**Kick-off: rope-towed survey trimaran**

Our dealers' river-gauging customers need to sound rivers too shallow or fast for a crewed boat. They want an unpowered trimaran, towed on a rope from a bridge, cableway or launch, that carries a depth and flow profiler under a satellite receiver. We plan 150 a year.

**It carries**
- A receiver, 190 mm across, 1 kg, on a 5/8-11 thread, plumb above the profiler. Crews grab it: allow 150 N sideways at its seat.
- A profiler, 64 mm across, on a 25 mm stem with a 20.7 mm spigot. It works at least 100 mm below the keel, and is clear of the ground when the boat is set down.
- Or, instead of both, one instrument of up to 11.3 kg on four 1/4 in bolts, 108 mm fore and aft by 136 mm across.

**Use**
- Towed at 0.6 to 3 m/s, 4.6 m/s at most, by a two-legged bridle of 6 mm rope, with 75 N in each leg. It must track straight and survive touching the bed.
- Profiler and radio link draw 8 W at 12 V for 8 hours. Charging must not need the boat opened. Electronics sealed to IP66.
- Strong sun, fresh and brackish water.
- Two people carry it down a bank: 18 kg at most ready to work, within 1.4 by 0.9 m.
- Crews set it down on its side hulls alone and lean on the middle: 500 N amidships.

**Money and making**
- Works cost under €1,600 without receiver, profiler and radio.
- Tooling €30,000 in all. We build small plastic boats and instruments, with two fitters and no time for hand laminating.
- Dealers hold the spares, so side hulls must be one stock item, changed with hand tools.

---

**What the river and the crew do to it**

Four loads size the boat:
- Tow: 75 N in each bridle leg.
- Payload: 11.3 kg, or 111 N.
- A hand on the receiver: 150 N.
- A person leaning on the middle while only the side hulls bear: 500 N plus the boat's weight.

The last is the worst for the frame. If one crossbar takes all 500 N and half of a 14.5 kg boat (71 N), each end carries 285 N. The bearing point can be as far out as the outrigger's edge, 305 mm beyond the hull screw. That gives 285 × 0.305 = 87 N m.

**Where the instrument hangs, and what the hulls are**

| Choice | Option | Verdict |
|---|---|---|
| Instrument | In the 109 mm gap between hulls | 11.3 kg sits 198 mm off centre: 22 N m of heel. Lost |
| | Over the bow, 650 mm ahead of the front bar | At least 72 N m of trim about that bar. Lost |
| | Well through the centre hull | No heel. Chosen |
| Centre hull | Hand-laid glass fibre | No labour for it. Lost |
| | Rotationally moulded polyethylene | Well, doubler and inserts cannot be glued to it reliably. Lost |
| | Two thermoformed ASA shells | Cheap tools, bonds well, stands sun. Chosen |
| Side hulls | Injection moulded | A tool over 1.1 m long breaks the tooling budget. Lost |
| | Two bonded shells | 300 long seams a year, where quays hit. Lost |
| | Rotationally moulded HDPE | One mould, no seam to bond. Chosen |
| Battery | Lithium | Lighter, but dearer, and awkward for dealers to ship. Lost |
| | Sealed lead-acid, 12 V 7.2 Ah | 2.5 kg fits the mass limit with receiver and profiler. Chosen |

The well opens 206 mm wide, midway between two crossbars 260 mm apart. Deck and bottom each have a 28 mm collar formed into them. A 220 mm tube laps 18 mm over each and slides, so the lip's seam closes first.

**A frame that welding does not spoil**

Two 25.4 × 12.7 × 1.6 mm crossbars and two angle rails are welded into one frame. Welding softens 6063-T6 to about 65 MPa, and the hull screws lie only 17 mm from the rails.

- Crossbar alone: 87,000 / 281 mm³ at its holes = 310 MPa. It fails.
- One heavier 35 × 20 × 2 mm tube, welded: 87,000 / 896 = 97 MPa. It also fails, because it is softened.
- That same tube laid unwelded on the crossbar: it takes five-sixths of the moment at 81 MPa against 170, and leaves the crossbar 51 MPa.

So each crossbar has a stiffener on top. Sleeves carry the screws' clamping force through the hollow bars.

Towing, by two bought eye bolts near its ends, bends the front bar the other way: 64 N × 206 mm / 668 mm³ = 20 MPa.

**One plumb line from satellite to riverbed**

A 25 × 2 mm pole carries the receiver on top, on a 5/8-11 stud, and the profiler below. It slides through a 40 mm square mast block, and a saddle inside the block clamps it. The slide moves 133 mm down, which takes the transducer from 20 mm above the keel to 113 mm below. If let go, the pole lands on the collar under the receiver.

With the pole at the top of its travel, 150 N acts 192 mm above the rails: 29 N m.

- Pole at the block's top: 150 × 152 / 770 mm³ = 30 MPa.
- Block's two screws: 28,800 / 20 / 2 = 720 N each. A wing nut at 2 N m gives 2 / (0.2 × 0.00635) = 1.6 kN.
- Saddle: a forward pull rocks the pole unless it is clamped with 150 × 191 / 19 = 1.5 kN. Two M5 studs at 1 N m give 2 kN.
- Rails: at most 14,400 / 122 mm³ = 118 MPa against 170, with the angle's twist not counted.

The heavy instrument bolts to four plain holes in the same rails, 108 × 136 mm apart, after the mast block and its two locked screws come off.

**Fins that give way**

Each outrigger has a 5 mm acetal fin on its inner face, reaching about 80 mm below the keel. One screw squeezes it between washers. At 1.2 N m above its locking patch's drag it clamps with 945 N and gives 945 × 0.2 × 2 × 6.3 mm = 2.4 N m of friction. The stream at 4.6 m/s puts about 500 × 4.6² × 0.136 × 0.005 = 7 N on the fin's edge, or 0.7 N m, so it stays down. A push of about 14 N at the tip swings it aft.

Both faces of the outrigger have a fin insert, so one moulding serves port and starboard.

**Dry power under a wet deck**

8 W for 8 hours is 64 Wh, from a battery of 86 Wh. The battery measures 151 × 65 mm, a diagonal of 164 mm, so the hatch bore is 167 mm and the battery drops in upright.

The hatch lies inside a bought IP66 box on the aft deck. Its ring's eight screws also clamp the box's floor, a sponge gasket and the deck to a 10 mm doubler. Two more screws from below hold the box's front end.

Switch, profiler plug and capped charging socket sit in the box's side wall. The battery and radio cables pass glands in its floor, and the profiler's cable arches from the well to its plug. A small board fuses the supply and cuts it off when the battery is low.

**How 150 a year are made**

| Pieces | Material | Process | What it asks |
|---|---|---|---|
| Deck, bottom | ASA | thermoformed, routed | leaning sides, drafted collars |
| Outriggers | HDPE | rotationally moulded | even 3 mm wall, inserts moulded in |
| Crossbars, stiffeners, rails, pole | 6063-T6 | sawn, drilled | stock sections |
| Mast block | 6063-T6 | sawn tube, milled | holes in flat walls |
| Saddle, clamp block | 6061-T6 | milled | plain blocks |
| Deck inserts, drain socket, pole stud | stainless 316 | turned | round forms |
| Hatch ring, lid | ABS | turned, milled | coarse thread |
| Well tube | ABS | sawn, painted | stock tube |
| Doubler; fins | ABS; acetal | routed | flat outlines |
| Battery liner | foam | die-cut | flat layers |
| Grips | EPDM | moulded on webbing | webbing through the mould |

Receiver, profiler, radio, battery, box, glands, connectors and screws are bought.

**Building and mending it**

1. Fit well tube, liner and radio into the open bottom.
2. Fit out deck and box on the bench, with both sides of the deck open, then bond deck to bottom.
3. Screw on the frame with the mast in it. Nothing on the box overhangs the aft bar, so the frame later lifts straight off.
4. Add outriggers, two screws each, with the handles under the same screws, then the receiver.
5. Lower the battery in, strap it and shut the hatch.

**Check against the brief**

- Size: met, 1,256 × 814 mm of 1,400 × 900.
- Mass: met by estimate with receiver and profiler, 14.5 kg of 18; missed with the heaviest instrument, about 23 kg. The limit would leave 6.7 kg for a boat of about 12 kg, so that version waits for the buyer's answer: may the instrument be carried down apart and bolted on at the water?
- Profiler depth and ground clearance: met, 113 mm below the keel, where 100 is asked, and 20 mm above it. The head passes the well's edge by only 3 mm, so the tolerances of shells, frame and mast have to be added up before release.
- 11.3 kg instrument: the rails hold it, at 28 N × 63 mm / 122 mm³ = 14 MPa. An estimated draught of 82 mm leaves the seam dry; to be tested.
- 150 N on the receiver: to be tested, because of the rails' twist. The saddle is hard worked, about 200 MPa against 240 at full clamping.
- Tow at 4.6 m/s: the bar holds. The outrigger's wall round the fin insert is the weak spot, estimated just under 20 MPa against a yield of 23 with the boat yawed 10°. To be tested.
- Tracking: to be tested.
- Touching the bed: missed on paper. Fully lowered, the profiler hangs about 30 mm below the fins and touches first. The rails yield at 2 × 122 mm³ × 170 MPa = 41 N m, or 145 N at the head, 286 mm below them; that force needs 65 J / 145 N = 0.45 m to stop 14.5 kg from 3 m/s, and a rock stops it shorter. Before any boat is released with the profiler, the mast needs a joint below the rails, not yet drawn, that holds against the stream at 4.6 m/s but lets the head fold aft up to the keel before 150 × 192 / 286 = 100 N, where rails and saddle bear no more than from a hand on the receiver. It adds some mass, and its release and return to plumb have to be tested.
- 500 N amidships: the bars hold, also with the heaviest instrument aboard (55 MPa in the crossbar against 65). Deck skin and moulded-in inserts, at about 285 × 49 / 28 = 500 N of pull, to be tested.
- 8 hours: met with a new, warm battery: 0.7 A × 8 h = 5.6 Ah, of about 6.7 Ah at that rate. Cold or old, at 80% of that, it falls short with 5.4 Ah; that needs a larger battery, such as 9 Ah in the same case size, and a test.
- Charging without opening: met.
- IP66: to be tested, since we add holes to a rated box.
- Sun and water: ASA skins and stainless 316 serve it, but the outriggers need a UV-stabilised HDPE, and the frame's aluminium needs insulating from its stainless screws; exposure to be tested.
- One side hull in stock, hand tools: met.
- Cost and tooling: not costed; a priced parts list against €1,600 and tool quotes against €30,000 are still needed. The single outrigger mould, thermoformed shells, stock sections, bought box and lead-acid battery serve them.

design.py (build123d, millimetres) builds the pieces and their assembly, and ends with product, the parts list, where each made piece names the folder of its shop programs. Part 1 of 2:

FILE: design.py
"""Rope-towed survey trimaran: x runs aft from the front crossbar, y to starboard, z up from the keel."""

import math
from functools import cache

from build123d import *


UP = (Align.CENTER, Align.CENTER, Align.MIN)
DOWN = (Align.CENTER, Align.CENTER, Align.MAX)
SIDES = (-1, 1)  # port, starboard

# Layout
DECK = 170  # the level that the frame lies on
BAR_PITCH = 260
BARS = (0, BAR_PITCH)
OUTRIGGER_Y = 330
HULL_SCREW_Y = 102
HULL_SCREWS = [(x, s * HULL_SCREW_Y) for x in BARS for s in SIDES]
END_SCREWS = [(x, s * OUTRIGGER_Y) for s in SIDES for x in BARS]
UNC, UNC_PITCH, UNC_HOLE = 6.35, 1.27, 6.8  # 1/4-20 UNC

# Hull lines: a line is its nose's x and its half-breadths, which lie at the squares of these fractions of its length
STATIONS = (0.07, 0.16, 0.3, 0.45, 0.6, 0.75, 0.88, 1)

# Outrigger
FLOAT_WALL = 3
FLOAT_TAIL = 606
FLOAT_BASE = 15  # the lowest line, under the keel
FLOAT_KNUCKLE = (131, 131, 131, 130, 128, 125, 120, 112, 96)  # height of the parting line at the nose and at each station
FLOAT_LINES = [  # share of the height to the knuckle, nose, half-breadths
    (0, -360, (12, 21, 30, 41, 52, 59, 58, 54)),
    (0.28, -428, (12, 22, 34, 48, 61, 68, 66, 58)),
    (0.55, -478, (13, 24, 38, 54, 67, 73, 71, 60)),
    (0.8, -517, (15, 29, 47, 63, 72, 76, 74, 62)),
    (1, -533, (17, 34, 52, 67, 75, 77, 75, 63)),
]
FLOAT_TUMBLEHOME = 9
FLOAT_DECK = [(-560, 144, 0), (-380, 149, 2500), (-114, 146, 10), (-94, DECK - 1, 14), (338, DECK - 1, 14), (360, 127, 22), (640, 109, 0)]  # x, z, radius
FLOAT_CROWN = 700
FLOAT_KEEL = [(-560, 35), (-40, 27), (640, 46)]
FLOAT_EDGE, FLOAT_CORNER, FLOAT_BILGE = 8, 13, 10
PAD = (76, 64)  # flat seats for the crossbars
PLUG_AT = (105, -28)
FLOAT_INSERT = dict(barrel=13, length=19, tapped=16, plate=32, holes=6)  # moulded in
VENT_INSERT = dict(barrel=11, length=12, tapped=12, plate=30, holes=6)
ANCHOR_T, ANCHOR_HOLE, ANCHOR_SKIN = 1.5, 6, 2.6  # an insert's perforated plate, and the plastic over it
VENT_HOLE = 4
FIN_X, FIN_Z = 539, 88

SKIN = 2.5
HULL_TAIL = 549
LIP_Z, LIP_RISE, LIP_WIDTH = 126, 1.4, 11  # the seam's height at the front crossbar, its slope in degrees
LIP_PLANE = Plane(Pos(0, 0, LIP_Z) * Rot(0, LIP_RISE, 0))
SHEER = (-639, (21, 45, 74, 102, 121, 131, 133, 127))
HULL_LINES = [  # height over the seam, nose, half-breadths
    (-145, -478, (10, 16, 25, 48, 88, 119, 119, 109)),
    (-108, -522, (10, 16, 27, 54, 94, 121, 123, 115)),
    (-71, -563, (10, 18, 33, 64, 102, 124, 127, 120)),
    (-34, -603, (13, 28, 50, 81, 111, 128, 130, 124)),
    (3, SHEER[0] - 3, SHEER[1]),
]
DECK_TUMBLEHOME = 9
FOREDECK = [(-670, 156, 16), (-600, 169, 22), (-400, 172, 22), (-200, DECK, 22), (-110, DECK, 22), (-70, DECK, 20), (-45, DECK, 0), (-20, DECK, 0)]  # x, ridge, camber
FOREDECK_HALF = 140
TRANSOM_RAKE = 3
KEEL_FLAT, RUN_ANGLE = (-200, 252), 3
DECK_EDGE, HULL_CORNER, HULL_BILGE, LIP_ROOT = 10, 14, 8, 2.5
WELL_X, WELL_BORE, WELL_EDGE = BAR_PITCH / 2, 206, 9  # the sheet is drawn over this edge
COLLAR_D, COLLAR_DEPTH, COLLAR_DRAFT = 208, 28, 1
WELL_TUBE, GLUE_GAP = (220, 3, 150), 0.2  # diameter, wall, length
BREATHER_AT = (226, 101)
HULL_INSERT = dict(neck=10, flange=19, flange_t=2, barrel=12, length=29, tapped=20, drilled=24)
TAPE = (216, 23, 0.5)  # reflective strip on the transom
TAPE_OVER_SEAM = 25
DRAIN_Z, DRAIN_THREAD, DRAIN_PITCH = 45, 12, 1.5
DRAIN = dict(flange=40, flange_t=3, barrel=17.8, length=10, seat=15.7, seat_depth=1.2)
DRAIN_HOLE = DRAIN["barrel"] + GLUE_GAP

# Fin, stowed, about its pivot
FIN_T, FIN_WASHER_T = 5, 0.8
FIN_BACK = [(2, 19), (-80, 40), (-172, 27)]  # the leading edge
FIN_HEEL = [(-84, -60), (-13, -7), (2, -14), (16, 5)]
FIN_STOWED = (0, 7)  # degrees down, port and starboard
WASHER_T = 1.6

# Frame
BAR_LENGTH = 716
BAR = (25.4, 12.7, 1.6)  # width, height, wall
STIFFENER = (35, 20, 2)
FRAME_TOP = DECK + BAR[1] + STIFFENER[1]
FRAME_HOLE, ACCESS_HOLE = 7.5, 12.5
SLEEVE_D, SLEEVE_WALL, SLEEVE_HOLE = 10, 1.5, 10.2
SHORT_SLEEVE = BAR[1] - BAR[2]
LONG_SLEEVE = SHORT_SLEEVE + STIFFENER[1]
EYE_Y, TIE_SCREW_Y = 308, 297
EYE_RING, EYE_WIRE, EYE_REACH = 10, 5, 16  # the ring's mean radius, its wire, and its middle from the shoulder
EYE_CANT, ROPE_D = 20, 6  # the ring's inboard side is raised, so that the rope passes under it
RAIL = (25.4, 12.7, 3.2)
RAIL_LENGTH, RAIL_Y, STUD_Y = BAR_PITCH - BAR[0], 85, 68
MOUNT_X = 54  # a large profiler's four holes, from the well's axis

# Mast
MAST_X = 62
BLOCK, BLOCK_WALL, BLOCK_LENGTH = 40, 2, 163
BLOCK_WASHER_T = 3.2
BLOCK_Z = DECK + RAIL[2]
SADDLE_Z = BLOCK_Z + BLOCK / 2
POLE_D, POLE_WALL, POLE_FOOT, POLE_LENGTH = 25, 2, 131, 215
POLE_HOLE = POLE_D + 0.6
STEM_D = POLE_D - 2 * POLE_WALL - 0.3
JAW_WIDTH, JAW_STUD_Y = 50, 16.5
SADDLE = (5, 17, 16)  # from and to the pole's axis, height
CLAMP_BLOCK, CLAMP_Z = (7, 32, 52), 142
U_BOLT_Z, U_BOLT_SKEW, U_BOLT_REACH = 150, 8, 61
CROSS_SCREWS, CROSS_HOLE = (POLE_FOOT + 8, POLE_FOOT - 8), 5.3  # through pole and spigot, and through the stem
CROSS_TAPPED, CROSS_DRILLED, STEM_FLAT = 25, 27.5, 11  # from the pole's axis
SADDLE_STUDS = [(s * JAW_STUD_Y, 0) for s in SIDES]
CLAMP_STUDS = [(s * JAW_STUD_Y, U_BOLT_Z - CLAMP_Z + s * U_BOLT_SKEW) for s in SIDES]
SURVEY, SURVEY_PITCH = 15.875, 25.4 / 11  # 5/8-11 UNC survey thread
STUD = dict(spigot=25, collar=14, collar_d=31, relief=4, relief_d=12.6, thread=20)  # under the receiver
RECEIVER_Z = POLE_FOOT + POLE_LENGTH + STUD["collar"]
RECEIVER_TURN, RECEIVER_SOCKET, KEYPAD_TURN = -30, 21, -4
RECEIVER_SHELL = [(44, 0), (56, 5), (84, 46)]  # radius, height
PROFILER_Z, PROFILER_H, PROFILER_R = 20, 95, 32
PROFILER_SOCKET = Rot(0, 0, -30) * Pos(PROFILER_R + 12, 0, 76) * Rot(0, 90, 0)  # its mouth

# Electronics box: a stock enclosure; nothing on it overhangs the aft bar, so the frame lifts straight off
BOX_X = 408
BOX = (250, 194, 9)  # length, width and corner radius at the foot
BOX_WALL, BOX_HEIGHT, DRAFT = 3, 77, 1
GASKET_T, GASKET_SET, SPACER_D = 3, 2, 8  # free, and squeezed until the box seats on its spacers
SPACER_HOLE = SPACER_D + 0.6
BOX_Z = DECK + GASKET_SET
FLOOR_Z = BOX_Z + BOX_WALL
RIM_Z = BOX_Z + BOX_HEIGHT
RIM_GROWTH = BOX_HEIGHT * math.tan(math.radians(DRAFT))
LID_HEIGHT, LID_SKIRT, LID_SEAT = 24, 4, 2.5
SEAL_T, SEAL_SET = 3, 2
COLUMN, COLUMN_TAPPED = 17, 11
LID_SCREWS = [(i * 114, j * 86) for i in SIDES for j in SIDES]
CORNER_SCREWS = [(x, y) for x, y in LID_SCREWS if x < 0]  # from under the deck into the front columns, to hold that end on its gasket
CORNER_TAPPED, CORNER_DRILLED = 18, 21  # M4, blind
SOCKET_AT, SWITCH_AT, CHARGE_AT = (-93, 229), (-68, 225), (-82, 197)  # x from the box's middle and z, in the starboard wall
LAMPS_AT = [(-66, 236), (-66, 220)]  # y and z in the front wall, toward the operator: low battery, on
M8_HOLE, M12_HOLE, M16_HOLE = 8.2, 12.2, 16.2
PLUG_BEND, PLUG_ARM = 21.5, 29  # of the angled M12 plug, from its socket's seat
FLOOR_GLANDS, GLAND_ROOM = [(-105, 66), (-72, -77)], 23  # M12 x 1.5, from the box's middle
MODEM_CABLE, BATTERY_CABLE = 4.8, 5.6
PROFILER_CABLE = 6.5
PANEL_SEAL_T, PANEL_SEAL_SET = 1.2, 1
AERIAL_AT, AERIAL_HOLE = (95, -82), 12.5
BOARD, BOARD_X, BOARD_POST = (40, 104, 1.6), -99, 10
BOARD_SCREWS = [(i * 15, j * 47) for i in SIDES for j in SIDES]
BOARD_Z = FLOOR_Z + BOARD_POST

# Hatch, inside the box
HATCH_X = 15  # from the box's middle
HATCH_THREAD, HATCH_PITCH, HATCH_BORE = 170, 3, 167.1
LID_THREAD = HATCH_THREAD - 0.6  # play at crest and flanks, for an oval ring, a warm lid and grit
RING = dict(flange=206, flats=184, flange_t=6, spigot=178, depth=12.5, seat=176.4, seat_depth=2.1, mouth=170.4, mouth_depth=7)
HATCH_HOLE = RING["spigot"] + 0.6
HATCH_SCREWS = [(97 * math.cos(math.radians(a)), s * 97 * math.sin(math.radians(a))) for a in (20, 60, 120, 160) for s in SIDES]
HATCH_LID = dict(flange=184, flange_t=4, relief=6, relief_d=165, depth=21, hollow=154, hollow_depth=12)
FINGER_POCKET, FINGER_RADIUS = (24, 36, 9), 46
HATCH_Z = FLOOR_Z + RING["flange_t"]
DOUBLER_T = 10

# Aft compartment
LINER = (268, 200, 10)
LINER_X, LINER_WALL, LINER_HEIGHT, CRADLE_T, CRADLES = 396, 8, 80, 10, 4
BATTERY, BATTERY_X = (151, 65, 94), 36
MODEM, MODEM_AT, MODEM_SOCKET_Z = (140, 44, 66), (-34, 64), 53
BATTERY_POCKET = (BATTERY[0] - 1, BATTERY[1] + 3)  # snug at the ends, clear of the straps at the sides
MODEM_POCKET = (MODEM[0] - 3, MODEM[1] - 3)
BAND, BAND_T, BAIL_HEIGHT, HOLD_DOWN_X = 20, 1.2, 26, 25  # the battery's two straps; the hold-down lies aft of its middle
BRIDGE, BRIDGE_GAP = (56, 8, 10), 2.5  # length, height and thickness of the hold-down's anchors
FLOOR_WINDOW, FLOOR_WINDOW_X = (66, 69), 21  # from the battery's middle
FUSE_HOLDER, FUSE_AT = (14, 55), (0, -62, 9)  # diameter and length; on the cradle
TIE_MOUNTS = [(316, -15), (524, 0)]  # under the doubler

# Handles
GRIP, GRIP_RADIUS, GRIP_ANGLE = (26, 18), 227, 35  # width and thickness; its curve
GRIP_AXIS = Axis((0, GRIP_RADIUS, 0), (0, 0, 1))
WEBBING, WEBBING_FOLDED, WEBBING_T = 25, 20, 2
HANDLE_LIE = [(35, -15, 45), (42, -10, 10)]  # port, starboard: outboard of the screws, over the frame, degrees of droop
TAB_TURN, TAB_LENGTH, TAB_FOLD = 32, 26, 15  # the doubled end runs so far to each side of its eyelet
EYELET_FLANGE = 0.8
EYELET_T = 2 * (WEBBING_T + EYELET_FLANGE)


def hull_line(nose, breadths, tail, heights):
    """A fair curve from the port quarter round the bow to the starboard quarter."""
    side = [Vector(nose + u * u * (tail - nose), y, z) for u, y, z in zip(STATIONS, breadths, heights[1:])]
    points = [*(Vector(p.X, -p.Y, p.Z) for p in side[::-1]), Vector(nose, 0, heights[0]), *side]
    return Edge.make_spline(points, parameters=[*(-u for u in STATIONS[::-1]), 0, *STATIONS])


def level(z):
    return [z] * (len(STATIONS) + 1)


def leaning(nose, breadths, tail, heights, top, angle):
    """The line at height top of a side that leans in by angle from the given line."""
    inset = [(top - z) * math.tan(math.radians(angle)) for z in heights]
    narrow = [y - d * min(1, 0.15 + 3 * u) for y, d, u in zip(breadths, inset[1:], STATIONS)]
    return hull_line(nose + inset[0], narrow, tail, level(top))


def inside(lines, wall, count):
    """Lines of the surface that lies one wall inside the loft through these."""
    if not wall:
        return lines
    skin = Shell.make_loft([Wire([line]) for line in lines]).face()
    inward = -wall * math.copysign(1, skin.normal_at(0.9, 0.5).Y * skin.position_at(0.9, 0.5).Y)
    around = [0.5 + 0.5 * math.copysign(abs(k / 14) ** 1.4, k) for k in range(-14, 15)]

    def point(u, v):
        n = skin.normal_at(u, v)
        return skin.position_at(u, v) + Vector(n.X, n.Y, 0) * (inward / (1 - n.Z**2))

    return [Edge.make_spline([point(u, k / (count - 1)) for u in around], parameters=around) for k in range(count)]


def shut(line, corner):
    """A hull line closed by the transom and its two round corners."""
    edges, ends = [line], []
    for start, way in ((line @ 0, line % 0), (line @ 1, line % 1)):
        apex = start + way * (corner / way.X)
        end = apex - Vector(0, math.copysign(corner, apex.Y), 0)
        edges.append(Edge.make_bezier(start, start + (apex - start) * 0.55, end + (apex - end) * 0.55, end))
        ends.append(end)
    return Wire([*edges, Edge.make_line(*ends)])


def planked(corner, *strakes):
    """The solid within lofts through each set of lines."""
    rings = [[shut(line, corner) for line in lines] for lines in strakes]
    sides = [face for lines in rings for face in Shell.make_loft(lines).faces()]
    return Solid(Shell([Face(rings[0][0]), *sides, Face(rings[-1][-1])]))


def creases(part, where=lambda p: True):
    """The sharp edges of a part whose middle passes the test."""
    faces = {}
    for face in part.faces():
        for edge in face.edges():
            faces.setdefault(edge, []).append(face)
    return [e for e, f in faces.items() if len(f) == 2 and where(e @ 0.5) and f[0].normal_at(e @ 0.5).dot(f[1].normal_at(e @ 0.5)) < 0.5]


@cache
def float_body(wall=0):
    """The outrigger's outer form, or with a wall the room inside it."""
    tail = FLOAT_TAIL - FLOAT_CORNER
    lines = [hull_line(nose, breadths, tail - 3 * (1 - share), [FLOAT_BASE + share * (z - FLOAT_BASE) for z in FLOAT_KNUCKLE]) for share, nose, breadths in FLOAT_LINES]
    top = leaning(*FLOAT_LINES[-1][1:], tail - 8, FLOAT_KNUCKLE, DECK + 5, FLOAT_TUMBLEHOME)
    lower = inside(lines, wall, 7)
    with BuildPart() as body:
        add(planked(FLOAT_CORNER - wall, lower, [lower[-1], inside([lines[-1], top], wall, 2)[-1]]))
        with BuildSketch(Plane.XZ) as sky:  # the stepped, crowned deck
            Polygon(*[(x, z) for x, z, _ in FLOAT_DECK], (FLOAT_DECK[-1][0], DECK + 40), (FLOAT_DECK[0][0], DECK + 40), align=None)
            for x, z, radius in FLOAT_DECK[1:-1]:
                fillet(sky.vertices().sort_by_distance((x, z, 0))[0], radius)
            if wall:
                offset(amount=wall)
        crown = Axis((0, 0, DECK - FLOAT_CROWN), (1, 0, 0))
        revolve(sky.sketch.rotate(crown, -15), crown, 30, mode=Mode.SUBTRACT)
        with BuildSketch(Plane.XZ) as sea:  # the rocker of the keel
            with BuildLine():
                keel = ThreePointArc(*[(x, z + wall) for x, z in FLOAT_KEEL])
                Polyline(keel @ 1, (FLOAT_KEEL[-1][0], 0), (FLOAT_KEEL[0][0], 0), keel @ 0)
            make_face()
        extrude(sea.sketch, amount=100, both=True, mode=Mode.SUBTRACT)
        fillet(creases(body.part, lambda p: p.Z > 90 and abs(p.Y) > 20), FLOAT_EDGE - wall)
        fillet(creases(body.part, lambda p: p.Z < 60), FLOAT_BILGE - wall)
    return body.part


def lip_outline(width=LIP_WIDTH):
    with BuildSketch() as outline:
        add(Face(shut(hull_line(*SHEER, HULL_TAIL - HULL_CORNER, level(0)), HULL_CORNER)))
        offset(amount=width)
    return outline.sketch


def seam_plate(low, high, width):
    """The outline of the hull's lip, of that width, between two heights over the seam."""
    with BuildPart() as plate:
        extrude(LIP_PLANE.offset(low) * lip_outline(width), amount=high - low, dir=LIP_PLANE.z_dir)
    return plate.part


def raked(height):
    return HULL_TAIL - HULL_CORNER - abs(height) * math.tan(math.radians(TRANSOM_RAKE))


def well_pocket(wall):
    """The hollow that is drawn into a skin at z = 0; with its floor routed out, it is the well's collar."""
    radius, height = COLLAR_D / 2 + wall, COLLAR_DEPTH + wall
    with BuildPart() as pocket:
        with Locations((0, 0, SKIN)):
            Cone(radius, radius + height * math.tan(math.radians(COLLAR_DRAFT)), height, align=DOWN)
        fillet(pocket.edges().sort_by(Axis.Z)[0], LIP_ROOT + wall)
    return pocket.part


def well_mouth(body, z):
    return creases(body, lambda p: (p - Vector(WELL_X, 0, z)).length < WELL_TUBE[0] / 2)


@cache
def deck_body(wall=0):
    """The deck's outer form on its lip, or with a wall the form that it is drawn over."""
    low, top = -3, 70
    lines = [hull_line(*SHEER, raked(0), level(low)), leaning(*SHEER, raked(top), level(low), top, DECK_TUMBLEHOME)]
    camber = [[(x, y, ridge - wall + (-drop if y else drop)) for y in (-FOREDECK_HALF, 0, FOREDECK_HALF)] for x, ridge, drop in FOREDECK]
    with BuildPart() as sky:
        extrude(Face.make_bezier_surface(camber), amount=100, dir=(0, 0, 1))
        with Locations((FOREDECK[-1][0], 0, DECK - wall)):
            Box(2 * HULL_TAIL, 2 * FOREDECK_HALF, 100, align=(Align.MIN, Align.CENTER, Align.MIN))
    with BuildPart() as body:
        add(LIP_PLANE.location * planked(HULL_CORNER - wall, inside(lines, wall, 2)))
        add(sky.part, mode=Mode.SUBTRACT)
        fillet(creases(body.part, lambda p: p.Z > LIP_Z + 20), DECK_EDGE - wall)
        add(seam_plate(-8 - wall, SKIN - wall, LIP_WIDTH + 4 * wall))
        fillet(creases(body.part, lambda p: abs(p.X - HULL_TAIL) < 6 and abs(p.Y) < 1), LIP_ROOT + wall)
        add(Pos(WELL_X, 0, DECK) * well_pocket(wall), mode=Mode.SUBTRACT)
        fillet(well_mouth(body.part, DECK), WELL_EDGE - wall)
    return body.part


@cache
def bottom_body(wall=0):
    """The bottom's outer form under its lip, or with a wall the form that it is drawn over."""
    lines = [hull_line(nose, breadths, raked(z), level(z)) for z, nose, breadths in HULL_LINES]
    with BuildPart() as body:
        add(LIP_PLANE.location * planked(HULL_CORNER - wall, inside(lines, wall, 7)))
        with BuildSketch(Plane.XZ) as sea:  # a flat keel between a rising entry and a rising run
            rise = 500 * math.tan(math.radians(RUN_ANGLE))
            fore, aft = KEEL_FLAT
            Polygon((fore - 500, -50), (aft + 500, -50), (aft + 500, rise + wall), (aft, wall), (fore, wall), (fore - 500, rise + wall), align=None)
            fillet(sea.vertices().group_by(Axis.Y)[1], 400)
        extrude(amount=160, both=True, mode=Mode.SUBTRACT)
        fillet(creases(body.part, lambda p: p.Z < 40), HULL_BILGE - wall)
        add(seam_plate(wall - SKIN, 8 + wall, LIP_WIDTH + 4 * wall))
        fillet(creases(body.part, lambda p: abs(p.X - HULL_TAIL) < 6 and abs(p.Y) < 1), LIP_ROOT + wall)
        add(Pos(WELL_X, 0, 0) * Rot(180, 0, 0) * well_pocket(wall), mode=Mode.SUBTRACT)
        fillet(well_mouth(body.part, 0), WELL_EDGE - wall)
    return body.part


@cache
def float_spot(start, way):
    """The plane that touches the outrigger where a ray from inside leaves it."""
    point, normal = max(float_body().find_intersection_points(Axis(start, way)), key=lambda hit: hit[0].dot(Vector(way)))
    return Plane(point, x_dir=Vector(1, 0, 0) - normal * normal.X, z_dir=normal)


def fin_spot(face):
    return float_spot((FIN_X, 0, FIN_Z), (0, face, 0))


def plug_spot():
    return float_spot((*PLUG_AT, FIN_Z), (0, 0, 1))


def insert_spots():
    """Both faces take a fin, so that one mould serves both sides."""
    return [*(Plane((x, 0, DECK)) for x in BARS), *(fin_spot(s) for s in SIDES)]


@cache
def float_form(wall=0):
    """The body with the crossbars' pads."""
    with BuildPart() as form:
        add(float_body(wall))
        for x in BARS:
            for drop in (3, 0):
                with BuildSketch(Plane((x, 0, DECK - wall - drop))):
                    RectangleRounded(PAD[0] + 2 * drop - wall, PAD[1] + 2 * drop - wall, 8 + drop - wall / 2)
            loft()
    return form.part


def insert_blank(size):
    """A barrel on a perforated plate, which lies behind the wall; z = 0 is the mould's face."""
    with BuildPart() as insert:
        with Locations((0, 0, -FLOAT_WALL)):
            Cylinder(size["plate"] / 2, ANCHOR_T, align=DOWN)
        with PolarLocations((size["plate"] + size["barrel"]) / 4, size["holes"]):
            Hole(ANCHOR_HOLE / 2)
        Cylinder(size["barrel"] / 2, size["length"], align=DOWN)
    return insert.part


def insert_stub(size):
    """An insert with the seat that it is bolted to in the mould."""
    with BuildPart() as stub:
        add(insert_blank(size))
        Cylinder(size["barrel"] / 2, 1, align=UP)
    return stub.part


def insert_boss(size):
    """The plastic that melts onto an insert and keys through its plate."""
    with BuildPart() as boss:
        with Locations((0, 0, -FLOAT_WALL / 2)):
            Cylinder(size["barrel"] / 2 + ANCHOR_SKIN, size["length"] + ANCHOR_SKIN - FLOAT_WALL / 2, align=DOWN)
            Cylinder(size["plate"] / 2 + ANCHOR_SKIN, ANCHOR_T + ANCHOR_SKIN + FLOAT_WALL / 2, align=DOWN)
        fillet([face.outer_wire().edge() for face in boss.faces().filter_by(Axis.Z).sort_by(Axis.Z)[:2]], ANCHOR_SKIN)
    return boss.part


def float_inserts():
    return [*((spot, FLOAT_INSERT) for spot in insert_spots()), (plug_spot(), VENT_INSERT)]


def make_outrigger():
    with BuildPart() as hull:
        add(float_form())
        add(float_form(FLOAT_WALL), mode=Mode.SUBTRACT)
        add([spot.location * insert_boss(size) for spot, size in float_inserts()])
        add([spot.location * insert_stub(size) for spot, size in float_inserts()], mode=Mode.SUBTRACT)
        with Locations(plug_spot()):
            Hole(VENT_HOLE / 2, VENT_INSERT["length"] + 2 * FLOAT_WALL)
    return hull.part


def box_openings(gland_hole, screw_hole):
    """x, y and diameter of the holes that run through the box's floor and all that lies under it."""
    return [(HATCH_X, 0, HATCH_HOLE), *((x, y, gland_hole) for x, y in FLOOR_GLANDS), (*AERIAL_AT, AERIAL_HOLE), *((HATCH_X + x, y, screw_hole) for x, y in HATCH_SCREWS)]


def corner_holes(d):
    return [(x, y, d) for x, y in CORNER_SCREWS]


def circles(holes):
    with BuildSketch() as sketch:
        for x, y, d in holes:
            with Locations((x, y)):
                Circle(d / 2)
    return sketch.sketch


WELL_OPENING = (WELL_X, 0, WELL_BORE)
DECK_OPENINGS = [(*BREATHER_AT, M12_HOLE), *((x, y, HULL_INSERT["neck"] + GLUE_GAP) for x, y in HULL_SCREWS), *((BOX_X + x, y, d) for x, y, d in box_openings(GLAND_ROOM, 4.5) + corner_holes(4.5))]


def make_deck():
    with BuildPart() as deck:
        add(deck_body())
        add(deck_body(SKIN), mode=Mode.SUBTRACT)
        extrude(Pos(0, 0, DECK) * circles(DECK_OPENINGS), amount=2 * SKIN, both=True, mode=Mode.SUBTRACT)
        extrude(circles([WELL_OPENING]), amount=DECK, mode=Mode.SUBTRACT)
    return deck.part


def transom_spot(body, ray):
    """The plane that touches the transom where a ray that runs aft leaves it."""
    point, normal = max(body.find_intersection_points(ray), key=lambda hit: hit[0].X)
    return Plane(point, (0, 1, 0), normal)


def drain_spot():
    return transom_spot(bottom_body(), Axis((0, 0, DRAIN_Z), (1, 0, 0)))


def make_bottom():
    with BuildPart() as bottom:
        add(bottom_body())
        add(bottom_body(SKIN), mode=Mode.SUBTRACT)
        extrude(circles([WELL_OPENING]), amount=DECK, mode=Mode.SUBTRACT)
        with Locations(drain_spot()):
            Hole(DRAIN_HOLE / 2, 2 * SKIN)
    return bottom.part


def turned(*profile):
    """A solid of revolution about z from points (radius, height)."""
    with BuildPart() as part:
        with BuildSketch(Plane.XZ):
            Polygon(*profile, align=None)
        revolve(axis=Axis.Z)
    return part.part


def make_well_tube():
    """Laps 18 over the collars of deck and bottom and slides on them, so that the lip's seam closes first."""
    d, wall, length = WELL_TUBE
    with BuildPart() as tube:
        Cylinder(d / 2, length)
        Hole(d / 2 - wall)
    return tube.part


def make_deck_insert():
    """Bonded in from below, blind, tapped 1/4-20 UNC."""
    size = HULL_INSERT
    with BuildPart() as insert:
        Cylinder(size["neck"] / 2, SKIN, align=DOWN)
        chamfer(insert.edges().sort_by(Axis.Z)[-1], 0.3)
        with Locations((0, 0, -SKIN)):
            Cylinder(size["flange"] / 2, size["flange_t"], align=DOWN)
            Cylinder(size["barrel"] / 2, size["length"] - SKIN, align=DOWN)
        Hole(UNC / 2, size["tapped"])
        Hole(5.1 / 2, size["drilled"])
    return insert.part


def make_drain_socket():
    """Bonded into the transom; z = 0 is the face that the DIN 908 M12 x 1.5 plug seats on."""
    with BuildPart() as socket:
        Cylinder(DRAIN["flange"] / 2, DRAIN["flange_t"], align=DOWN)
        chamfer(socket.edges().sort_by(Axis.Z)[-1], 1.5)
        Cylinder(DRAIN["barrel"] / 2, DRAIN["flange_t"] + DRAIN["length"], align=DOWN)
        CounterBoreHole(DRAIN_THREAD / 2, DRAIN["seat"] / 2, DRAIN["seat_depth"])
    return socket.part


def make_doubler():
    """Under the aft deck; takes the hatch ring's screws, and the heads of the box's corner screws."""
    with BuildPart() as plate:
        with BuildSketch():
            RectangleRounded(BOX[0] + 4, BOX[1] + 8, BOX[2])
            add(circles(box_openings(GLAND_ROOM, 3.3) + corner_holes(4.5)), mode=Mode.SUBTRACT)
        extrude(amount=DOUBLER_T)
    return plate.part


def make_transom_strip():
    with BuildPart() as strip:
        with BuildSketch():
            RectangleRounded(*TAPE[:2], 6)
        extrude(amount=TAPE[2])
    return strip.part


def make_fin():
    with BuildPart() as fin:
        with BuildSketch() as outline:
            with BuildLine():
                ThreePointArc(*FIN_BACK)
                Polyline(FIN_BACK[-1], *FIN_HEEL, FIN_BACK[0])
            make_face()
            fillet(outline.vertices(), 6)
            Circle(UNC_HOLE / 2 - 0.1, mode=Mode.SUBTRACT)
        extrude(amount=FIN_T / 2, both=True)
    return fin.part


def box_tube(width, height, wall, length):
    """Rectangular tube along y, lying on z = 0."""
    with BuildPart() as tube:
        with BuildSketch(Plane.XZ), Locations((0, height / 2)):
            Rectangle(width, height)
            Rectangle(width - 2 * wall, height - 2 * wall, mode=Mode.SUBTRACT)
        extrude(amount=length / 2, both=True)
    return tube.part


def both_sides(y, z=0):
    return Locations(*[(0, s * y, z) for s in SIDES])


def make_aft_crossbar():
    with BuildPart() as bar:
        add(box_tube(*BAR, BAR_LENGTH))
        for y in (HULL_SCREW_Y, OUTRIGGER_Y):
            with both_sides(y, BAR[1]):  # a sleeve drops through the top wall and stands on the bottom one
                CounterBoreHole(FRAME_HOLE / 2, SLEEVE_HOLE / 2, 2 * BAR[2])
    return bar.part


def make_front_crossbar():
    with BuildPart() as bar:
        add(make_aft_crossbar())
        with both_sides(EYE_Y, BAR[1] / 2):
            Cylinder(UNC_HOLE / 2, BAR[0], rotation=(0, 90, 0), mode=Mode.SUBTRACT)
        with both_sides(TIE_SCREW_Y, BAR[1]):
            Hole(2.3 / 2, 2 * BAR[2])
    return bar.part


def make_aft_stiffener():
    with BuildPart() as bar:
        add(box_tube(*STIFFENER, BAR_LENGTH))
        with both_sides(OUTRIGGER_Y):
            Hole(SLEEVE_HOLE / 2)
        with both_sides(HULL_SCREW_Y, STIFFENER[1]):  # the hull's screws drop through the top wall
            CounterBoreHole(FRAME_HOLE / 2, ACCESS_HOLE / 2, 2 * STIFFENER[2])
    return bar.part


def make_front_stiffener():
    with BuildPart() as bar:
        add(make_aft_stiffener())
        with Locations((0, 0, STIFFENER[1])):
            Hole(ACCESS_HOLE / 2, 2 * STIFFENER[2])
        with both_sides(TIE_SCREW_Y):
            Hole(3.2 / 2)
    return bar.part


def make_sleeve(length):
    """Carries a frame screw's force through the hollow bars."""
    with BuildPart() as sleeve:
        Cylinder(SLEEVE_D / 2, length, align=UP)
        Hole(SLEEVE_D / 2 - SLEEVE_WALL)
    return sleeve.part


def rail_holes(x):
    return [(s * x, RAIL_Y - STUD_Y) for s in SIDES]


def make_rail():
    """Angle along x, its heel on the axis; tapped 1/4-20 UNC for the mast block's screws."""
    width, height, wall = RAIL
    with BuildPart() as rail:
        with BuildSketch(Plane.YZ):
            Rectangle(width, wall, align=Align.MIN)
            Rectangle(wall, height, align=Align.MIN)
        extrude(amount=RAIL_LENGTH / 2, both=True)
        with Locations(*rail_holes(WELL_X - MAST_X)):
            Hole(UNC / 2)
        with Locations(*rail_holes(MOUNT_X)):
            Hole(UNC_HOLE / 2)
    return rail.part


def make_mast_block():
    with BuildPart() as block:
        add(box_tube(BLOCK, BLOCK, BLOCK_WALL, BLOCK_LENGTH))
        with Locations(((POLE_D - POLE_HOLE) / 2, 0)):  # the pole bears on the holes' aft side
            Hole(POLE_HOLE / 2)
        with both_sides(STUD_Y):
            Hole(UNC_HOLE / 2, 2 * BLOCK_WALL)
        with Locations(*[(BLOCK / 2, y, BLOCK / 2) for y, _ in SADDLE_STUDS]):
            Cylinder(5.5 / 2, 4 * BLOCK_WALL, rotation=(0, 90, 0), mode=Mode.SUBTRACT)
    return block.part


def jaw(size, way, studs, hole):
    """A block with a seat for the pole, aft (1) or ahead (-1) of the pole's axis."""
    near, far, height = size
    with BuildPart() as block:
        with Locations((way * (near + far) / 2, 0)):
            Box(far - near, JAW_WIDTH, height)
        Hole(POLE_D / 2)
        with Locations(*[(0, y, z) for y, z in studs]):
            Cylinder(hole / 2, 2 * far, rotation=(0, 90, 0), mode=Mode.SUBTRACT)
    return block.part


def make_saddle():
    return jaw(SADDLE, -1, SADDLE_STUDS, 5)


def make_clamp_block():
    """Splices the pole to the profiler's stem; two blind M5 holes take the cross screws."""
    with BuildPart() as block:
        add(jaw(CLAMP_BLOCK, 1, CLAMP_STUDS, 5.5))
        with Locations(*[Pos(0, 0, z - CLAMP_Z) * Rot(0, -90, 0) for z in CROSS_SCREWS]):
            Hole(5 / 2, CROSS_TAPPED)
            Hole(4.2 / 2, CROSS_DRILLED)
    return block.part


def make_pole():
    with BuildPart() as pole:
        Cylinder(POLE_D / 2, POLE_LENGTH, align=UP)
        Hole(POLE_D / 2 - POLE_WALL)
        with Locations((0, 0, CROSS_SCREWS[0] - POLE_FOOT)):
            Cylinder(CROSS_HOLE / 2, 2 * POLE_D, rotation=(0, 90, 0), mode=Mode.SUBTRACT)
    return pole.part


def make_pole_stud():
    """Bonded into the pole; 5/8-11 UNC for the receiver, which seats on the collar at z = 0. The collar's underside is the mast's down stop."""
    with BuildPart() as stud:
        Cylinder(STEM_D / 2, STUD["collar"] + STUD["spigot"], align=DOWN)
        Cylinder(STUD["collar_d"] / 2, STUD["collar"], align=DOWN)
        Cylinder(STUD["relief_d"] / 2, STUD["relief"], align=UP)
        with Locations((0, 0, STUD["relief"])):
            Cylinder(SURVEY / 2, STUD["thread"] - STUD["relief"], align=UP)
        chamfer(stud.edges().sort_by(Axis.Z)[-1], 1.5)
        chamfer(stud.edges().sort_by(Axis.Z)[0], 1)
    return stud.part


def make_grip():
    """Rubber, moulded on the webbing; it curves about z, and its finger grooves face -y."""
    with BuildPart() as grip:
        with BuildSketch(Plane.YZ) as section:
            Ellipse(GRIP[1] / 2, GRIP[0] / 2)
            Rectangle(WEBBING_T, WEBBING_FOLDED, mode=Mode.SUBTRACT)
        revolve(section.sketch.rotate(GRIP_AXIS, -GRIP_ANGLE / 2), GRIP_AXIS, GRIP_ANGLE)
        with Locations((0, GRIP_RADIUS)), PolarLocations(GRIP_RADIUS - 8, 9, 259, 22, endpoint=True):
            Torus(17.5, 2.8, rotation=(90, 0, 0), mode=Mode.SUBTRACT)
    return grip.part


def box_outline(grown):
    with BuildSketch() as outline:
        RectangleRounded(BOX[0] + 2 * grown, BOX[1] + 2 * grown, BOX[2] + grown)
    return outline.sketch


def make_box_gasket():
    """Soft closed-cell EPDM sponge, ASTM D1056 2A1."""
    with BuildPart() as gasket:
        with BuildSketch():
            add(box_outline(-1))
            add(circles(box_openings(GLAND_ROOM, SPACER_HOLE) + corner_holes(SPACER_HOLE)), mode=Mode.SUBTRACT)
        extrude(amount=GASKET_T)
    return gasket.part


def make_hatch_ring():
    """z = 0 is the face that the lid seats on; two flats let it into the box."""
    with BuildPart() as ring:
        with BuildSketch():
            Circle(RING["flange"] / 2)
            Rectangle(RING["flange"] + 2, RING["flats"], mode=Mode.INTERSECT)
        extrude(amount=-RING["flange_t"])
        Cylinder(RING["spigot"] / 2, RING["flange_t"] + RING["depth"], align=DOWN)
        chamfer(ring.edges().sort_by(Axis.Z)[0], 1)
        CounterBoreHole(HATCH_THREAD / 2, RING["seat"] / 2, RING["seat_depth"])
        Hole(RING["mouth"] / 2, RING["mouth_depth"])
        with Locations(*HATCH_SCREWS):
            Hole(4.5 / 2)
    return ring.part


def make_hatch_lid():
    size, land = HATCH_LID, RING["seat_depth"]
    with BuildPart() as lid:
        Cylinder(size["flange"] / 2, size["flange_t"], align=UP)
        Cylinder(HATCH_THREAD / 2, land, align=DOWN)
        Cylinder(size["relief_d"] / 2, size["depth"], align=DOWN)
        with Locations((0, 0, -size["depth"])):
            Cylinder(LID_THREAD / 2, size["depth"] - land - size["relief"], align=UP)
            chamfer([lid.edges().sort_by(Axis.Z)[k] for k in (0, -1)], 2)
            Hole(size["hollow"] / 2, size["hollow_depth"])
        with BuildSketch(Plane.XY.offset(size["flange_t"])), PolarLocations(FINGER_RADIUS, 4):
            RectangleRounded(*FINGER_POCKET[:2], 8)
        extrude(amount=-FINGER_POCKET[2], mode=Mode.SUBTRACT)
    return lid.part


def slab(length, width, thickness):
    with BuildPart() as part:
        Box(length, width, thickness, align=UP)
    return part.part


def make_liner_floor():
    """Its window takes the battery's straps and their anchors."""
    with BuildPart() as floor:
        with BuildSketch():
            Rectangle(*LINER[:2])
            with Locations((BATTERY_X + FLOOR_WINDOW_X, 0)):
                RectangleRounded(*FLOOR_WINDOW, 2, mode=Mode.SUBTRACT)
        extrude(amount=LINER[2])
    return floor.part


def make_strap_anchor():
    """A bridge that is bonded to the bottom by its two feet, at y = 0."""
    length, height, thickness = BRIDGE
    with BuildPart() as anchor:
        with BuildSketch() as outline:
            Rectangle(length, height, align=(Align.CENTER, Align.MIN))
            fillet(outline.vertices().group_by(Axis.Y)[-1], 4)
            RectangleRounded(BAND + 4, 2 * BRIDGE_GAP, 1.5, mode=Mode.SUBTRACT)
        extrude(amount=thickness / 2, both=True)
    return anchor.part


def make_liner_side():
    return slab(LINER[0], LINER_HEIGHT, LINER_WALL)


def make_liner_end():
    return slab(LINER_HEIGHT, LINER[1] - 2 * LINER_WALL, LINER_WALL)


def make_cradle():
    """One pocket places the battery; the other is smaller than the modem, and grips it."""
    with BuildPart() as cradle:
        with BuildSketch():
            Rectangle(LINER[0] - 2 * LINER_WALL, LINER[1] - 2 * LINER_WALL)
            for at, size in (((BATTERY_X, 0), BATTERY_POCKET), (MODEM_AT, MODEM_POCKET)):
                with Locations(at):
                    RectangleRounded(*size, 2, mode=Mode.SUBTRACT)
        extrude(amount=CRADLE_T)
    return cradle.part


def make_power_board():
    with BuildPart() as board:
        with BuildSketch():
            Rectangle(*BOARD[:2])
            with Locations(*BOARD_SCREWS):
                Circle(3.2 / 2, mode=Mode.SUBTRACT)
        extrude(amount=BOARD[2])
    return board.part


# Bought parts


def box_wall(x, y, turn, z):
    """The plane on the outside of a wall of the box, in the box's coordinates; its x points up."""
    return Plane(Pos(x, y, 0) * Rot(0, 0, turn) * Rot(0, -90 - DRAFT, 0) * Pos(z - BOX_Z, 0, 0))


def front_wall(y, z):
    return box_wall(-BOX[0] / 2, y, 0, z)


def side_wall(x, z):
    return box_wall(x, BOX[1] / 2, -90, z)


def corner_columns():
    with BuildSketch() as section, GridLocations(BOX[0], BOX[1], 2, 2):
        RectangleRounded(2 * COLUMN, 2 * COLUMN, 5)
    return section.sketch


def box_room(depth):
    """The room in the box (negative depth) or its lid, from the rim."""
    with BuildPart() as room:
        extrude(box_outline(RIM_GROWTH - BOX_WALL), amount=depth, taper=DRAFT)
        extrude(corner_columns(), amount=depth, mode=Mode.SUBTRACT)
    return room.part


def make_box():
    """Its supplier machines the holes in floor and walls."""
    with BuildPart() as box:
        extrude(box_outline(0), amount=BOX_HEIGHT, taper=-DRAFT)
        fillet(box.edges().group_by(Axis.Z)[0], 1.5)
        with Locations((0, 0, BOX_HEIGHT)):
            add(box_room(BOX_WALL - BOX_HEIGHT), mode=Mode.SUBTRACT)
            with Locations(*LID_SCREWS):
                Hole(4 / 2, COLUMN_TAPPED)
        extrude(circles(box_openings(M12_HOLE, 4.5)), amount=BOX_WALL + 1, mode=Mode.SUBTRACT)
        extrude(circles(corner_holes(4)), amount=CORNER_TAPPED, mode=Mode.SUBTRACT)
        extrude(circles(corner_holes(3.3)), amount=CORNER_DRILLED, mode=Mode.SUBTRACT)
        with Locations(Pos(BOARD_X, 0, 0) * Rot(180, 0, 0)), Locations(*BOARD_SCREWS):
            CounterSinkHole(3.4 / 2, 6.72 / 2, BOX_WALL + 1, 90)
        for spot, d in [(side_wall(*SOCKET_AT), M16_HOLE), (side_wall(*SWITCH_AT), M12_HOLE), (side_wall(*CHARGE_AT), M12_HOLE), *((front_wall(*at), M8_HOLE) for at in LAMPS_AT)]:
            with Locations(spot):
                Hole(d / 2, BOX_WALL + 1)
    return box.part


def seal_track():
    """Along the rim, and inboard of the lid's screws."""
    with BuildSketch() as mouth:
        add(box_outline(RIM_GROWTH - BOX_WALL))
        add(corner_columns(), mode=Mode.SUBTRACT)
    with BuildSketch() as track:
        offset(mouth.sketch, amount=BOX_WALL - 0.2)
        add(mouth.sketch, mode=Mode.SUBTRACT)
    return track.sketch


def make_box_lid():
    """z = 0 is the box's rim."""
    with BuildPart() as lid:
        extrude(box_outline(RIM_GROWTH), amount=LID_HEIGHT, taper=DRAFT)
        fillet(lid.edges().group_by(Axis.Z)[-1], 2)
        extrude(Pos(0, 0, -LID_SKIRT) * box_outline(RIM_GROWTH + 3), amount=LID_SKIRT + SEAL_SET + BOX_WALL, taper=DRAFT)
        fillet(lid.faces().filter_by(Axis.Z).sort_by(Axis.Z)[1].outer_wire().edges(), 1.5)
        extrude(box_outline(RIM_GROWTH + 0.5), amount=-LID_SKIRT, mode=Mode.SUBTRACT)
        add(box_room(LID_HEIGHT - BOX_WALL), mode=Mode.SUBTRACT)
        extrude(Face(seal_track().face().outer_wire()), amount=SEAL_SET, dir=(0, 0, 1), mode=Mode.SUBTRACT)
        with Locations((0, 0, LID_HEIGHT)), Locations(*LID_SCREWS):
            CounterBoreHole(4.5 / 2, 8.5 / 2, LID_SEAT, LID_HEIGHT)
    return lid.part


def make_lid_seal():
    with BuildPart() as seal:
        extrude(seal_track(), amount=SEAL_T, dir=(0, 0, 1))
    return seal.part


def band_section(low):
    """Webbing round the battery, from its top down to z = low."""
    with BuildSketch() as section, Locations((0, (BATTERY[2] + low) / 2)):
        RectangleRounded(BATTERY[1] + 2 * BAND_T, BATTERY[2] - low + 2 * BAND_T, BAND_T)
        Rectangle(BATTERY[1], BATTERY[2] - low, mode=Mode.SUBTRACT)
    return section.sketch


def make_lifting_strap():
    """A tight band round the battery's middle, with a bail sewn on for two fingers."""
    with BuildPart() as strap:
        with BuildSketch(Plane.YZ):
            with Locations((0, BATTERY[2] - BAND_T)):
                Ellipse(BATTERY[1] / 2 + BAND_T, BAIL_HEIGHT + BAND_T)
                Ellipse(BATTERY[1] / 2, BAIL_HEIGHT, mode=Mode.SUBTRACT)
            Rectangle(2 * BATTERY[1], 2 * BATTERY[2], mode=Mode.SUBTRACT)
            add(band_section(0))
        extrude(amount=BAND / 2, both=True)
    return strap.part


def make_battery_strap():
    """Passes under both anchors, and shuts on itself on top of the battery."""
    with BuildPart() as strap:
        with BuildSketch(Plane.YZ):
            add(band_section(BRIDGE_GAP - LINER[2]))
            with Locations((0, BATTERY[2] + 1.5 * BAND_T)):
                Rectangle(BATTERY[1] - 5, BAND_T)
        extrude(amount=BAND / 2, both=True)
    return strap.part


def grip_place(out, high, droop):
    """A port-side grip, from the middle between its two screws."""
    return Pos(0, -out, high) * Rot(droop, 0, 0)


def folded_webbing(angle):
    """The stretch of webbing that lies along the grip's curve."""
    with BuildPart() as webbing:
        with BuildSketch(Plane.YZ) as section:
            Rectangle(WEBBING_T, WEBBING_FOLDED)
        revolve(section.sketch.rotate(GRIP_AXIS, -angle / 2), GRIP_AXIS, angle)
    return webbing.part


def doubled_end():
    with BuildPart() as end:
        with Locations((TAB_LENGTH, 0)):
            Box(TAB_LENGTH + TAB_FOLD, WEBBING, 2 * WEBBING_T, align=(Align.MAX, Align.CENTER, Align.CENTER))
        fillet(end.edges().filter_by(Axis.Y).group_by(Axis.X)[0], 0.9 * WEBBING_T)
        Hole(4.25)
    return end.part


def make_strap(lie):
    """Each end is folded under, bar-tacked and eyeleted through both plies; it twists from there into the grip."""
    tab = Pos(-BAR_PITCH / 2, 0, EYELET_T / 2) * Rot(0, 0, -TAB_TURN)
    start = Plane(tab * Pos(TAB_LENGTH, 0, WEBBING_T / 2))
    end = Plane(grip_place(*lie) * Pos(0, GRIP_RADIUS) * Rot(0, 0, -GRIP_ANGLE / 2 - 1) * Pos(0, -GRIP_RADIUS))
    path = Edge.make_spline([start.origin, end.origin], [start.x_dir, end.x_dir])
    with BuildPart() as strap:
        for t in (k / 5 for k in range(6)):
            share = t * t * (3 - 2 * t)
            across = start.y_dir * (1 - share) - end.z_dir * share
            with BuildSketch(Plane(path @ t, across - (path % t) * across.dot(path % t), path % t)):
                Rectangle(WEBBING + (WEBBING_FOLDED - WEBBING) * share, WEBBING_T)
        loft()
        add(tab * doubled_end())
        mirror(about=Plane.YZ)
        add(grip_place(*lie) * folded_webbing(GRIP_ANGLE + 2))
    return strap.part


def make_eyelet():
    low, high = EYELET_FLANGE, EYELET_T - EYELET_FLANGE
    return turned((3.5, 0), (9, 0), (9, low), (4.25, low), (4.25, high), (9, high), (9, EYELET_T), (3.5, EYELET_T))


def make_washer(bore, outer, thickness):
    return turned((bore / 2, 0), (outer / 2, 0), (outer / 2, thickness), (bore / 2, thickness))


def hexagon(flats, low, high):
    with BuildPart() as prism:
        with BuildSketch(Plane.XY.offset(low)):
            RegularPolygon(flats / 2, 6, major_radius=False)
        extrude(amount=high - low)
    return prism.part


def make_cap_screw(d, length, head, key):
    with BuildPart() as screw:
        Cylinder(head / 2, d, align=UP)
        Cylinder(d / 2, length, align=DOWN)
        chamfer([screw.edges().sort_by(Axis.Z)[k] for k in (0, -1)], 0.6)
        add(hexagon(key, 0.45 * d, d), mode=Mode.SUBTRACT)
    return screw.part


def make_button_screw(length):
    with BuildPart() as screw:
        with BuildSketch(Plane.XZ):
            with BuildLine():
                Polyline((2.6, 3.35), (0, 3.35), (0, -length), (UNC / 2 - 0.6, -length), (UNC / 2, 0.6 - length), (UNC / 2, 0), (5.55, 0), (5.55, 0.8))
                RadiusArc((5.55, 0.8), (2.6, 3.35), -6)
            make_face()
        revolve(axis=Axis.Z)
        add(hexagon(3.97, 1.1, 4), mode=Mode.SUBTRACT)
    return screw.part


def make_tapping_screw(d, length):
    with BuildPart() as screw:
        add(turned((0, -length), (0.1 * d, -length), (d / 2, 0.8 * d - length), (d / 2, 0), (0.95 * d, 0), (0.95 * d, 0.48 * d), (0.62 * d, 0.83 * d), (0, 0.83 * d)))
        with Locations((0, 0, 0.83 * d)):
            for turn in (0, 90):
                Box(d, 0.2 * d, d, rotation=(0, 0, turn), mode=Mode.SUBTRACT)
    return screw.part

def make_pan_screw(d, length, head, height):
    with BuildPart() as screw:
        add(turned((0, -length), (0.39 * d, -length), (d / 2, 0.12 * d - length), (d / 2, 0), (head / 2, 0), (head / 2, 0.55 * height), (0.3 * head, height), (0, height)))
        with Locations((0, 0, height)):
            for turn in (0, 90):
                Box(d, 0.2 * d, d, rotation=(0, 0, turn), mode=Mode.SUBTRACT)
    return screw.part


def make_standoff_screw():
    with BuildPart() as screw:
        add(turned((0, -8), (1.2, -8), (1.5, -7.7), (1.5, -1.86), (3.36, 0), (0, 0)))
        add(hexagon(2, -1.3, 0), mode=Mode.SUBTRACT)
    return screw.part


def make_nut(d, flats, height, collar=0):
    with BuildPart() as nut:
        add(hexagon(flats, 0, height - collar))
        Cylinder(flats / 2 - 0.3, height, align=UP)
        Hole(d / 2)
    return nut.part


def make_wing_nut(d, span, boss):
    with BuildPart() as nut:
        with BuildSketch(Plane.XZ) as wings:
            Polygon((0, 0.5), (boss / 2, 0.5), (span / 2 + 1, 0.36 * span), (0.36 * span, 0.56 * span), (d / 2, 6), (0, 6), align=None)
            fillet(wings.vertices().sort_by(Axis.X)[-2:], 2)
        extrude(amount=1.2, both=True)
        mirror(about=Plane.YZ)
        Cone(boss / 2, boss / 2 - 1.5, 6.5, align=UP)
        Hole(d / 2)
    return nut.part


def make_rod(length):
    with BuildPart() as rod:
        Cylinder(2.5, length, align=DOWN)
        chamfer(rod.edges().sort_by(Axis.Z)[0], 0.6)
    return rod.part


def make_u_bolt():
    """Round the pole's axis, its legs pointing aft."""
    half = math.hypot(JAW_STUD_Y, U_BOLT_SKEW)
    centre = half - POLE_D / 2 - 2.5
    with BuildPart() as bolt:
        with BuildLine(Plane.XY.rotated((math.degrees(math.asin(U_BOLT_SKEW / half)), 0, 0))) as path:
            Line((U_BOLT_REACH, half), (centre, half))
            CenterArc((centre, 0), half, 90, 180)
            Line((centre, -half), (U_BOLT_REACH, -half))
        with BuildSketch(Plane.YZ.offset(U_BOLT_REACH)), Locations((JAW_STUD_Y, U_BOLT_SKEW)):
            Circle(2.5)
        sweep(path=path.wire())
    return bolt.part


def make_tie_mount():
    with BuildPart() as mount:
        Box(19, 19, 1.2, align=UP)
        Box(9, 8, 5, align=UP)
        with Locations((0, 0, 1.2)):
            Box(5, 8, 2.2, align=UP, mode=Mode.SUBTRACT)
    return mount.part


def make_fuse_holder():
    with BuildPart() as holder:
        Cylinder(FUSE_HOLDER[0] / 2, FUSE_HOLDER[1], rotation=(0, 90, 0))
        chamfer(holder.edges().filter_by(GeomType.CIRCLE), 4)
    return holder.part


def make_fuse_clip():
    radius, height = FUSE_HOLDER[0] / 2, FUSE_AT[2]
    with BuildPart() as clip:
        with BuildSketch(Plane.YZ):
            Circle(radius + 1.5)
            with Locations((0, 0.9 - height)):
                Rectangle(25, 1.8)
            Circle(radius, mode=Mode.SUBTRACT)
            Rectangle(1.7 * radius, height, align=(Align.CENTER, Align.MIN), mode=Mode.SUBTRACT)
        extrude(amount=9.5, both=True)
    return clip.part


def make_eye_bolt():
    with BuildPart() as bolt:
        Cylinder(UNC / 2, 41, align=DOWN)
        Cylinder(6, 6, align=UP)
        with Locations((0, 0, EYE_REACH)):
            Torus(EYE_RING, EYE_WIRE / 2, rotation=(0, 90, 0))
    return bolt.part


def make_float_insert(size):
    with BuildPart() as insert:
        add(insert_blank(size))
        CounterSinkHole(UNC / 2, UNC / 2 + 0.6, size["tapped"], 90)
    return insert.part


def make_o_ring(bore, cord):
    with BuildPart() as ring:
        Torus((bore + cord) / 2, cord / 2)
    return ring.part


def make_drain_plug():
    with BuildPart() as plug:
        Cylinder(17 / 2, 3, align=UP)
        Cylinder(DRAIN_THREAD / 2, 12, align=DOWN)
        chamfer([plug.edges().sort_by(Axis.Z)[k] for k in (0, -1)], 0.6)
        add(hexagon(6, -4, 3), mode=Mode.SUBTRACT)
    return plug.part


def keypad_window():
    with BuildPart() as window:
        with BuildSketch(Plane.YZ), Locations((0, 19.5)):
            SlotOverall(64, 25)
        extrude(amount=100)
    return window.part


def make_receiver_keypad():
    (r0, z0), (r1, z1) = RECEIVER_SHELL[1:]
    with BuildPart() as pad:
        add(Rot(0, 0, 180) * turned((r0, z0), (r0 + 0.8, z0), (r1 + 0.8, z1), (r1, z1)))
        add(keypad_window(), mode=Mode.INTERSECT)
        for turn, z, radius in [(-19, 19, 4.5), (19, 19, 4.5), *((a, z, 1.5) for a in (-9, 0, 9) for z in (15, 26))]:  # two keys, six lamps
            with Locations(Rot(0, 0, turn) * Pos(r0 + 0.4 + (r1 - r0) * (z - z0) / (z1 - z0), 0, z) * Rot(0, 90 + math.degrees(math.atan2(r1 - r0, z1 - z0)), 0)):
                Cylinder(radius, 1.2, align=UP)
    return pad.part


RECEIVER_PORTS = [Rot(0, 0, -60) * Pos(68, 0, 11), Rot(0, 0, 60) * Pos(72, 0, 17)]


def make_receiver_base():
    with BuildPart() as base:
        add(turned((0, 0), *RECEIVER_SHELL, (84, 56), (0, 56)))
        with Locations(*RECEIVER_PORTS):
            Cylinder(11, 31, align=UP)
        with Locations(Rot(0, 0, -45) * Pos(62, 0, 9)):  # the lug that guards the aerial's socket
            Box(16, 10, 20, align=UP)
        add(turned((0, 22), (14, 22), (14, 3), (43, 3), (54, 8), (81, 47), (81, 56), (0, 56)), mode=Mode.SUBTRACT)
        Hole(SURVEY / 2, RECEIVER_SOCKET)
    return base.part


def make_receiver_bumper():
    with BuildPart() as ring:
        with BuildSketch(Plane.XZ) as section:
            Polygon((84, 46), (91, 46), (95, 55), (95, 65), (84, 69), align=None)
            fillet(section.vertices().sort_by(Axis.X)[-3:], 3)
            with Locations((93.8, 52), (95.2, 58)):
                Circle(1.1, mode=Mode.SUBTRACT)
        revolve(axis=Axis.Z)
    return ring.part


def make_receiver_dome():
    with BuildPart() as dome:
        for wall, mode in ((0, Mode.ADD), (2.5, Mode.SUBTRACT)):
            with BuildSketch(Plane.XZ) as section:
                with BuildLine():
                    Polyline((0, 89 - wall), (0, 56), (84 - wall, 56), (84 - wall, 69 - wall / 2), (75 - wall / 2, 82 - wall))
                    TangentArc((0, 89 - wall), (75 - wall / 2, 82 - wall), tangent=(1, 0))
                make_face()
                fillet(section.vertices().sort_by(Axis.Y)[-2], 5 - wall)
            revolve(axis=Axis.Z, mode=mode)
    return dome.part


def make_receiver_antenna():
    """Two stacked patches on a ground plane."""
    return turned((0, 58), (81.5, 58), (81.5, 59.6), (55, 59.6), (55, 67), (38, 67), (38, 73), (0, 73))


def make_receiver_board():
    """With the cans of its receiver, radio and tilt modules."""
    with BuildPart() as board:
        with Locations((0, 0, 48)):
            Cylinder(81, 1.6, align=UP)
            for at, size in (((-25, 0), (46, 71, 8)), ((35, 22), (40, 30, 6)), ((35, -22), (22, 22, 6))):
                with Locations(at):
                    Box(*size, align=DOWN)
    return board.part


def make_receiver_battery():
    with BuildPart() as pack:
        with Locations((0, 0, 22)):
            Box(40, 71, 17, align=UP)
        fillet(pack.edges().filter_by(Axis.Y), 4)
        with Locations((6, 0, 39)):  # its contacts reach the board
            Box(6, 20, 9, align=UP)
    return pack.part


def make_receiver_aerial_socket():
    return turned((0, 0), (0, -21), (3.5, -21), (3.5, -15), (6, -14), (6, -7), (5, -7), (5, -4), (7, -4), (7, 0))


def make_receiver_data_socket():
    return turned((0, 0), (0, -2), (4.5, -2), (4.5, -5), (7, -5), (7, 0))


def make_profiler():
    """Five-beam head on a stem, whose spigot enters the pole; its cross holes set the beams at 45 degrees to the keel."""
    shoulder = POLE_FOOT - PROFILER_Z
    with BuildPart() as head:
        add(turned((0, 0.5), (9, 0.5), (27, 9), (27, 38), (PROFILER_R, 52), (PROFILER_R, PROFILER_H - 2), (PROFILER_R - 2, PROFILER_H), (0, PROFILER_H)))
        add(turned((0, PROFILER_H), (POLE_D / 2, PROFILER_H), (POLE_D / 2, shoulder), (STEM_D / 2, shoulder), (STEM_D / 2, shoulder + 29), (STEM_D / 2 - 1, shoulder + 30), (0, shoulder + 30)))
        with Locations(PROFILER_SOCKET):  # M12
            Cylinder(6, 14, align=DOWN)
        with Locations(*[(0, 0, z - PROFILER_Z) for z in CROSS_SCREWS]):
            Cylinder(CROSS_HOLE / 2, 2 * POLE_D, rotation=(0, 90, 0), mode=Mode.SUBTRACT)
        with Locations(Pos(-STEM_FLAT, 0, CROSS_SCREWS[1] - PROFILER_Z) * Rot(0, -90, 0)):  # spot face
            Cylinder(5.5, 3, align=UP, mode=Mode.SUBTRACT)
        with Locations(*TRANSDUCERS):
            Hole(7, 3)
    return head.part


TRANSDUCERS = [Pos(0, 0, 0), *(Rot(0, 0, a) * Pos(18.2, 0, 4.3) * Rot(0, -25, 0) for a in (45, 135, 225, 315))]


def make_transducer():
    return turned((0, 0), (7, 0), (7, 3), (0, 3))


BATTERY_TABS = [(-BATTERY[0] / 2 + 16, s * 22, BATTERY[2] + 4) for s in SIDES]  # minus, plus


def make_battery():
    with BuildPart() as battery:
        Box(*BATTERY, align=UP)
        fillet(battery.edges().filter_by(Axis.Z), 4)
        with Locations(*BATTERY_TABS):  # 4.8 mm tabs, pointing forward
            Box(8, 4.8, 0.8, align=(Align.MIN, Align.CENTER, Align.CENTER))
            with Locations((7.6, 0)):
                Box(0.8, 4.8, 4, align=DOWN)
    return battery.part


MODEM_SOCKETS = [(MODEM[0] / 2 + 10, y, MODEM_SOCKET_Z) for y in (9, -12)]  # M12 8-pin, SMA


def make_modem():
    with BuildPart() as modem:
        Box(*MODEM, align=UP)
        fillet(modem.edges().filter_by(Axis.X), 3)
        with Locations((0, 0, MODEM[2])), GridLocations(0, 7, 1, 5):
            Box(MODEM[0] - 6, 3, 3, mode=Mode.SUBTRACT)
        for at, d in zip(MODEM_SOCKETS, (12, 6.35)):
            with Locations(Pos(at) * Rot(0, 90, 0)):
                Cylinder(d / 2, 10, align=DOWN)
    return modem.part


def make_aerial():
    return turned((0, -26), (3.2, -26), (3.2, -21), (6, -21), (6, 0), (10.5, 0), (10.5, 14), (10, 14), (10, 54), (8, 56), (0, 56))


def make_gland(d, flats, height, cable):
    """Closed on its cable; the hexagon seats on the sealing washer at z = 0."""
    dome = flats / 2 - 0.3
    with BuildPart() as gland:
        add(turned((0, -12), (d / 2, -12), (d / 2, 0), (dome, 0), (dome, height - 6), (dome - 1.2, height - 2), (dome - 3, height), (0, height)))
        add([hexagon(flats, 0, 4), hexagon(flats, 5, height - 8)])
        Hole(cable / 2)
    return gland.part


SOCKET_CUPS = [(i * 1.95, j * 1.95, -19) for i, j in ((1, 1), (1, -1), (-1, -1), (-1, 1))]  # pins 1 to 4, clockwise on the female face


def make_profiler_socket():
    """M12 A-coded, IEC 61076-2-101; its flange seats on the sealing washer at z = 0."""
    with BuildPart() as socket:
        add(turned((0, -15), (8, -15), (8, 0), (10, 0), (10, 3.6), (9.6, 4), (6, 4), (6, -5), (4.2, -5), (4.2, 3.5), (0, 3.5)))
        with Locations(*SOCKET_CUPS):
            Cylinder(0.7, 4, align=UP)
    return socket.part
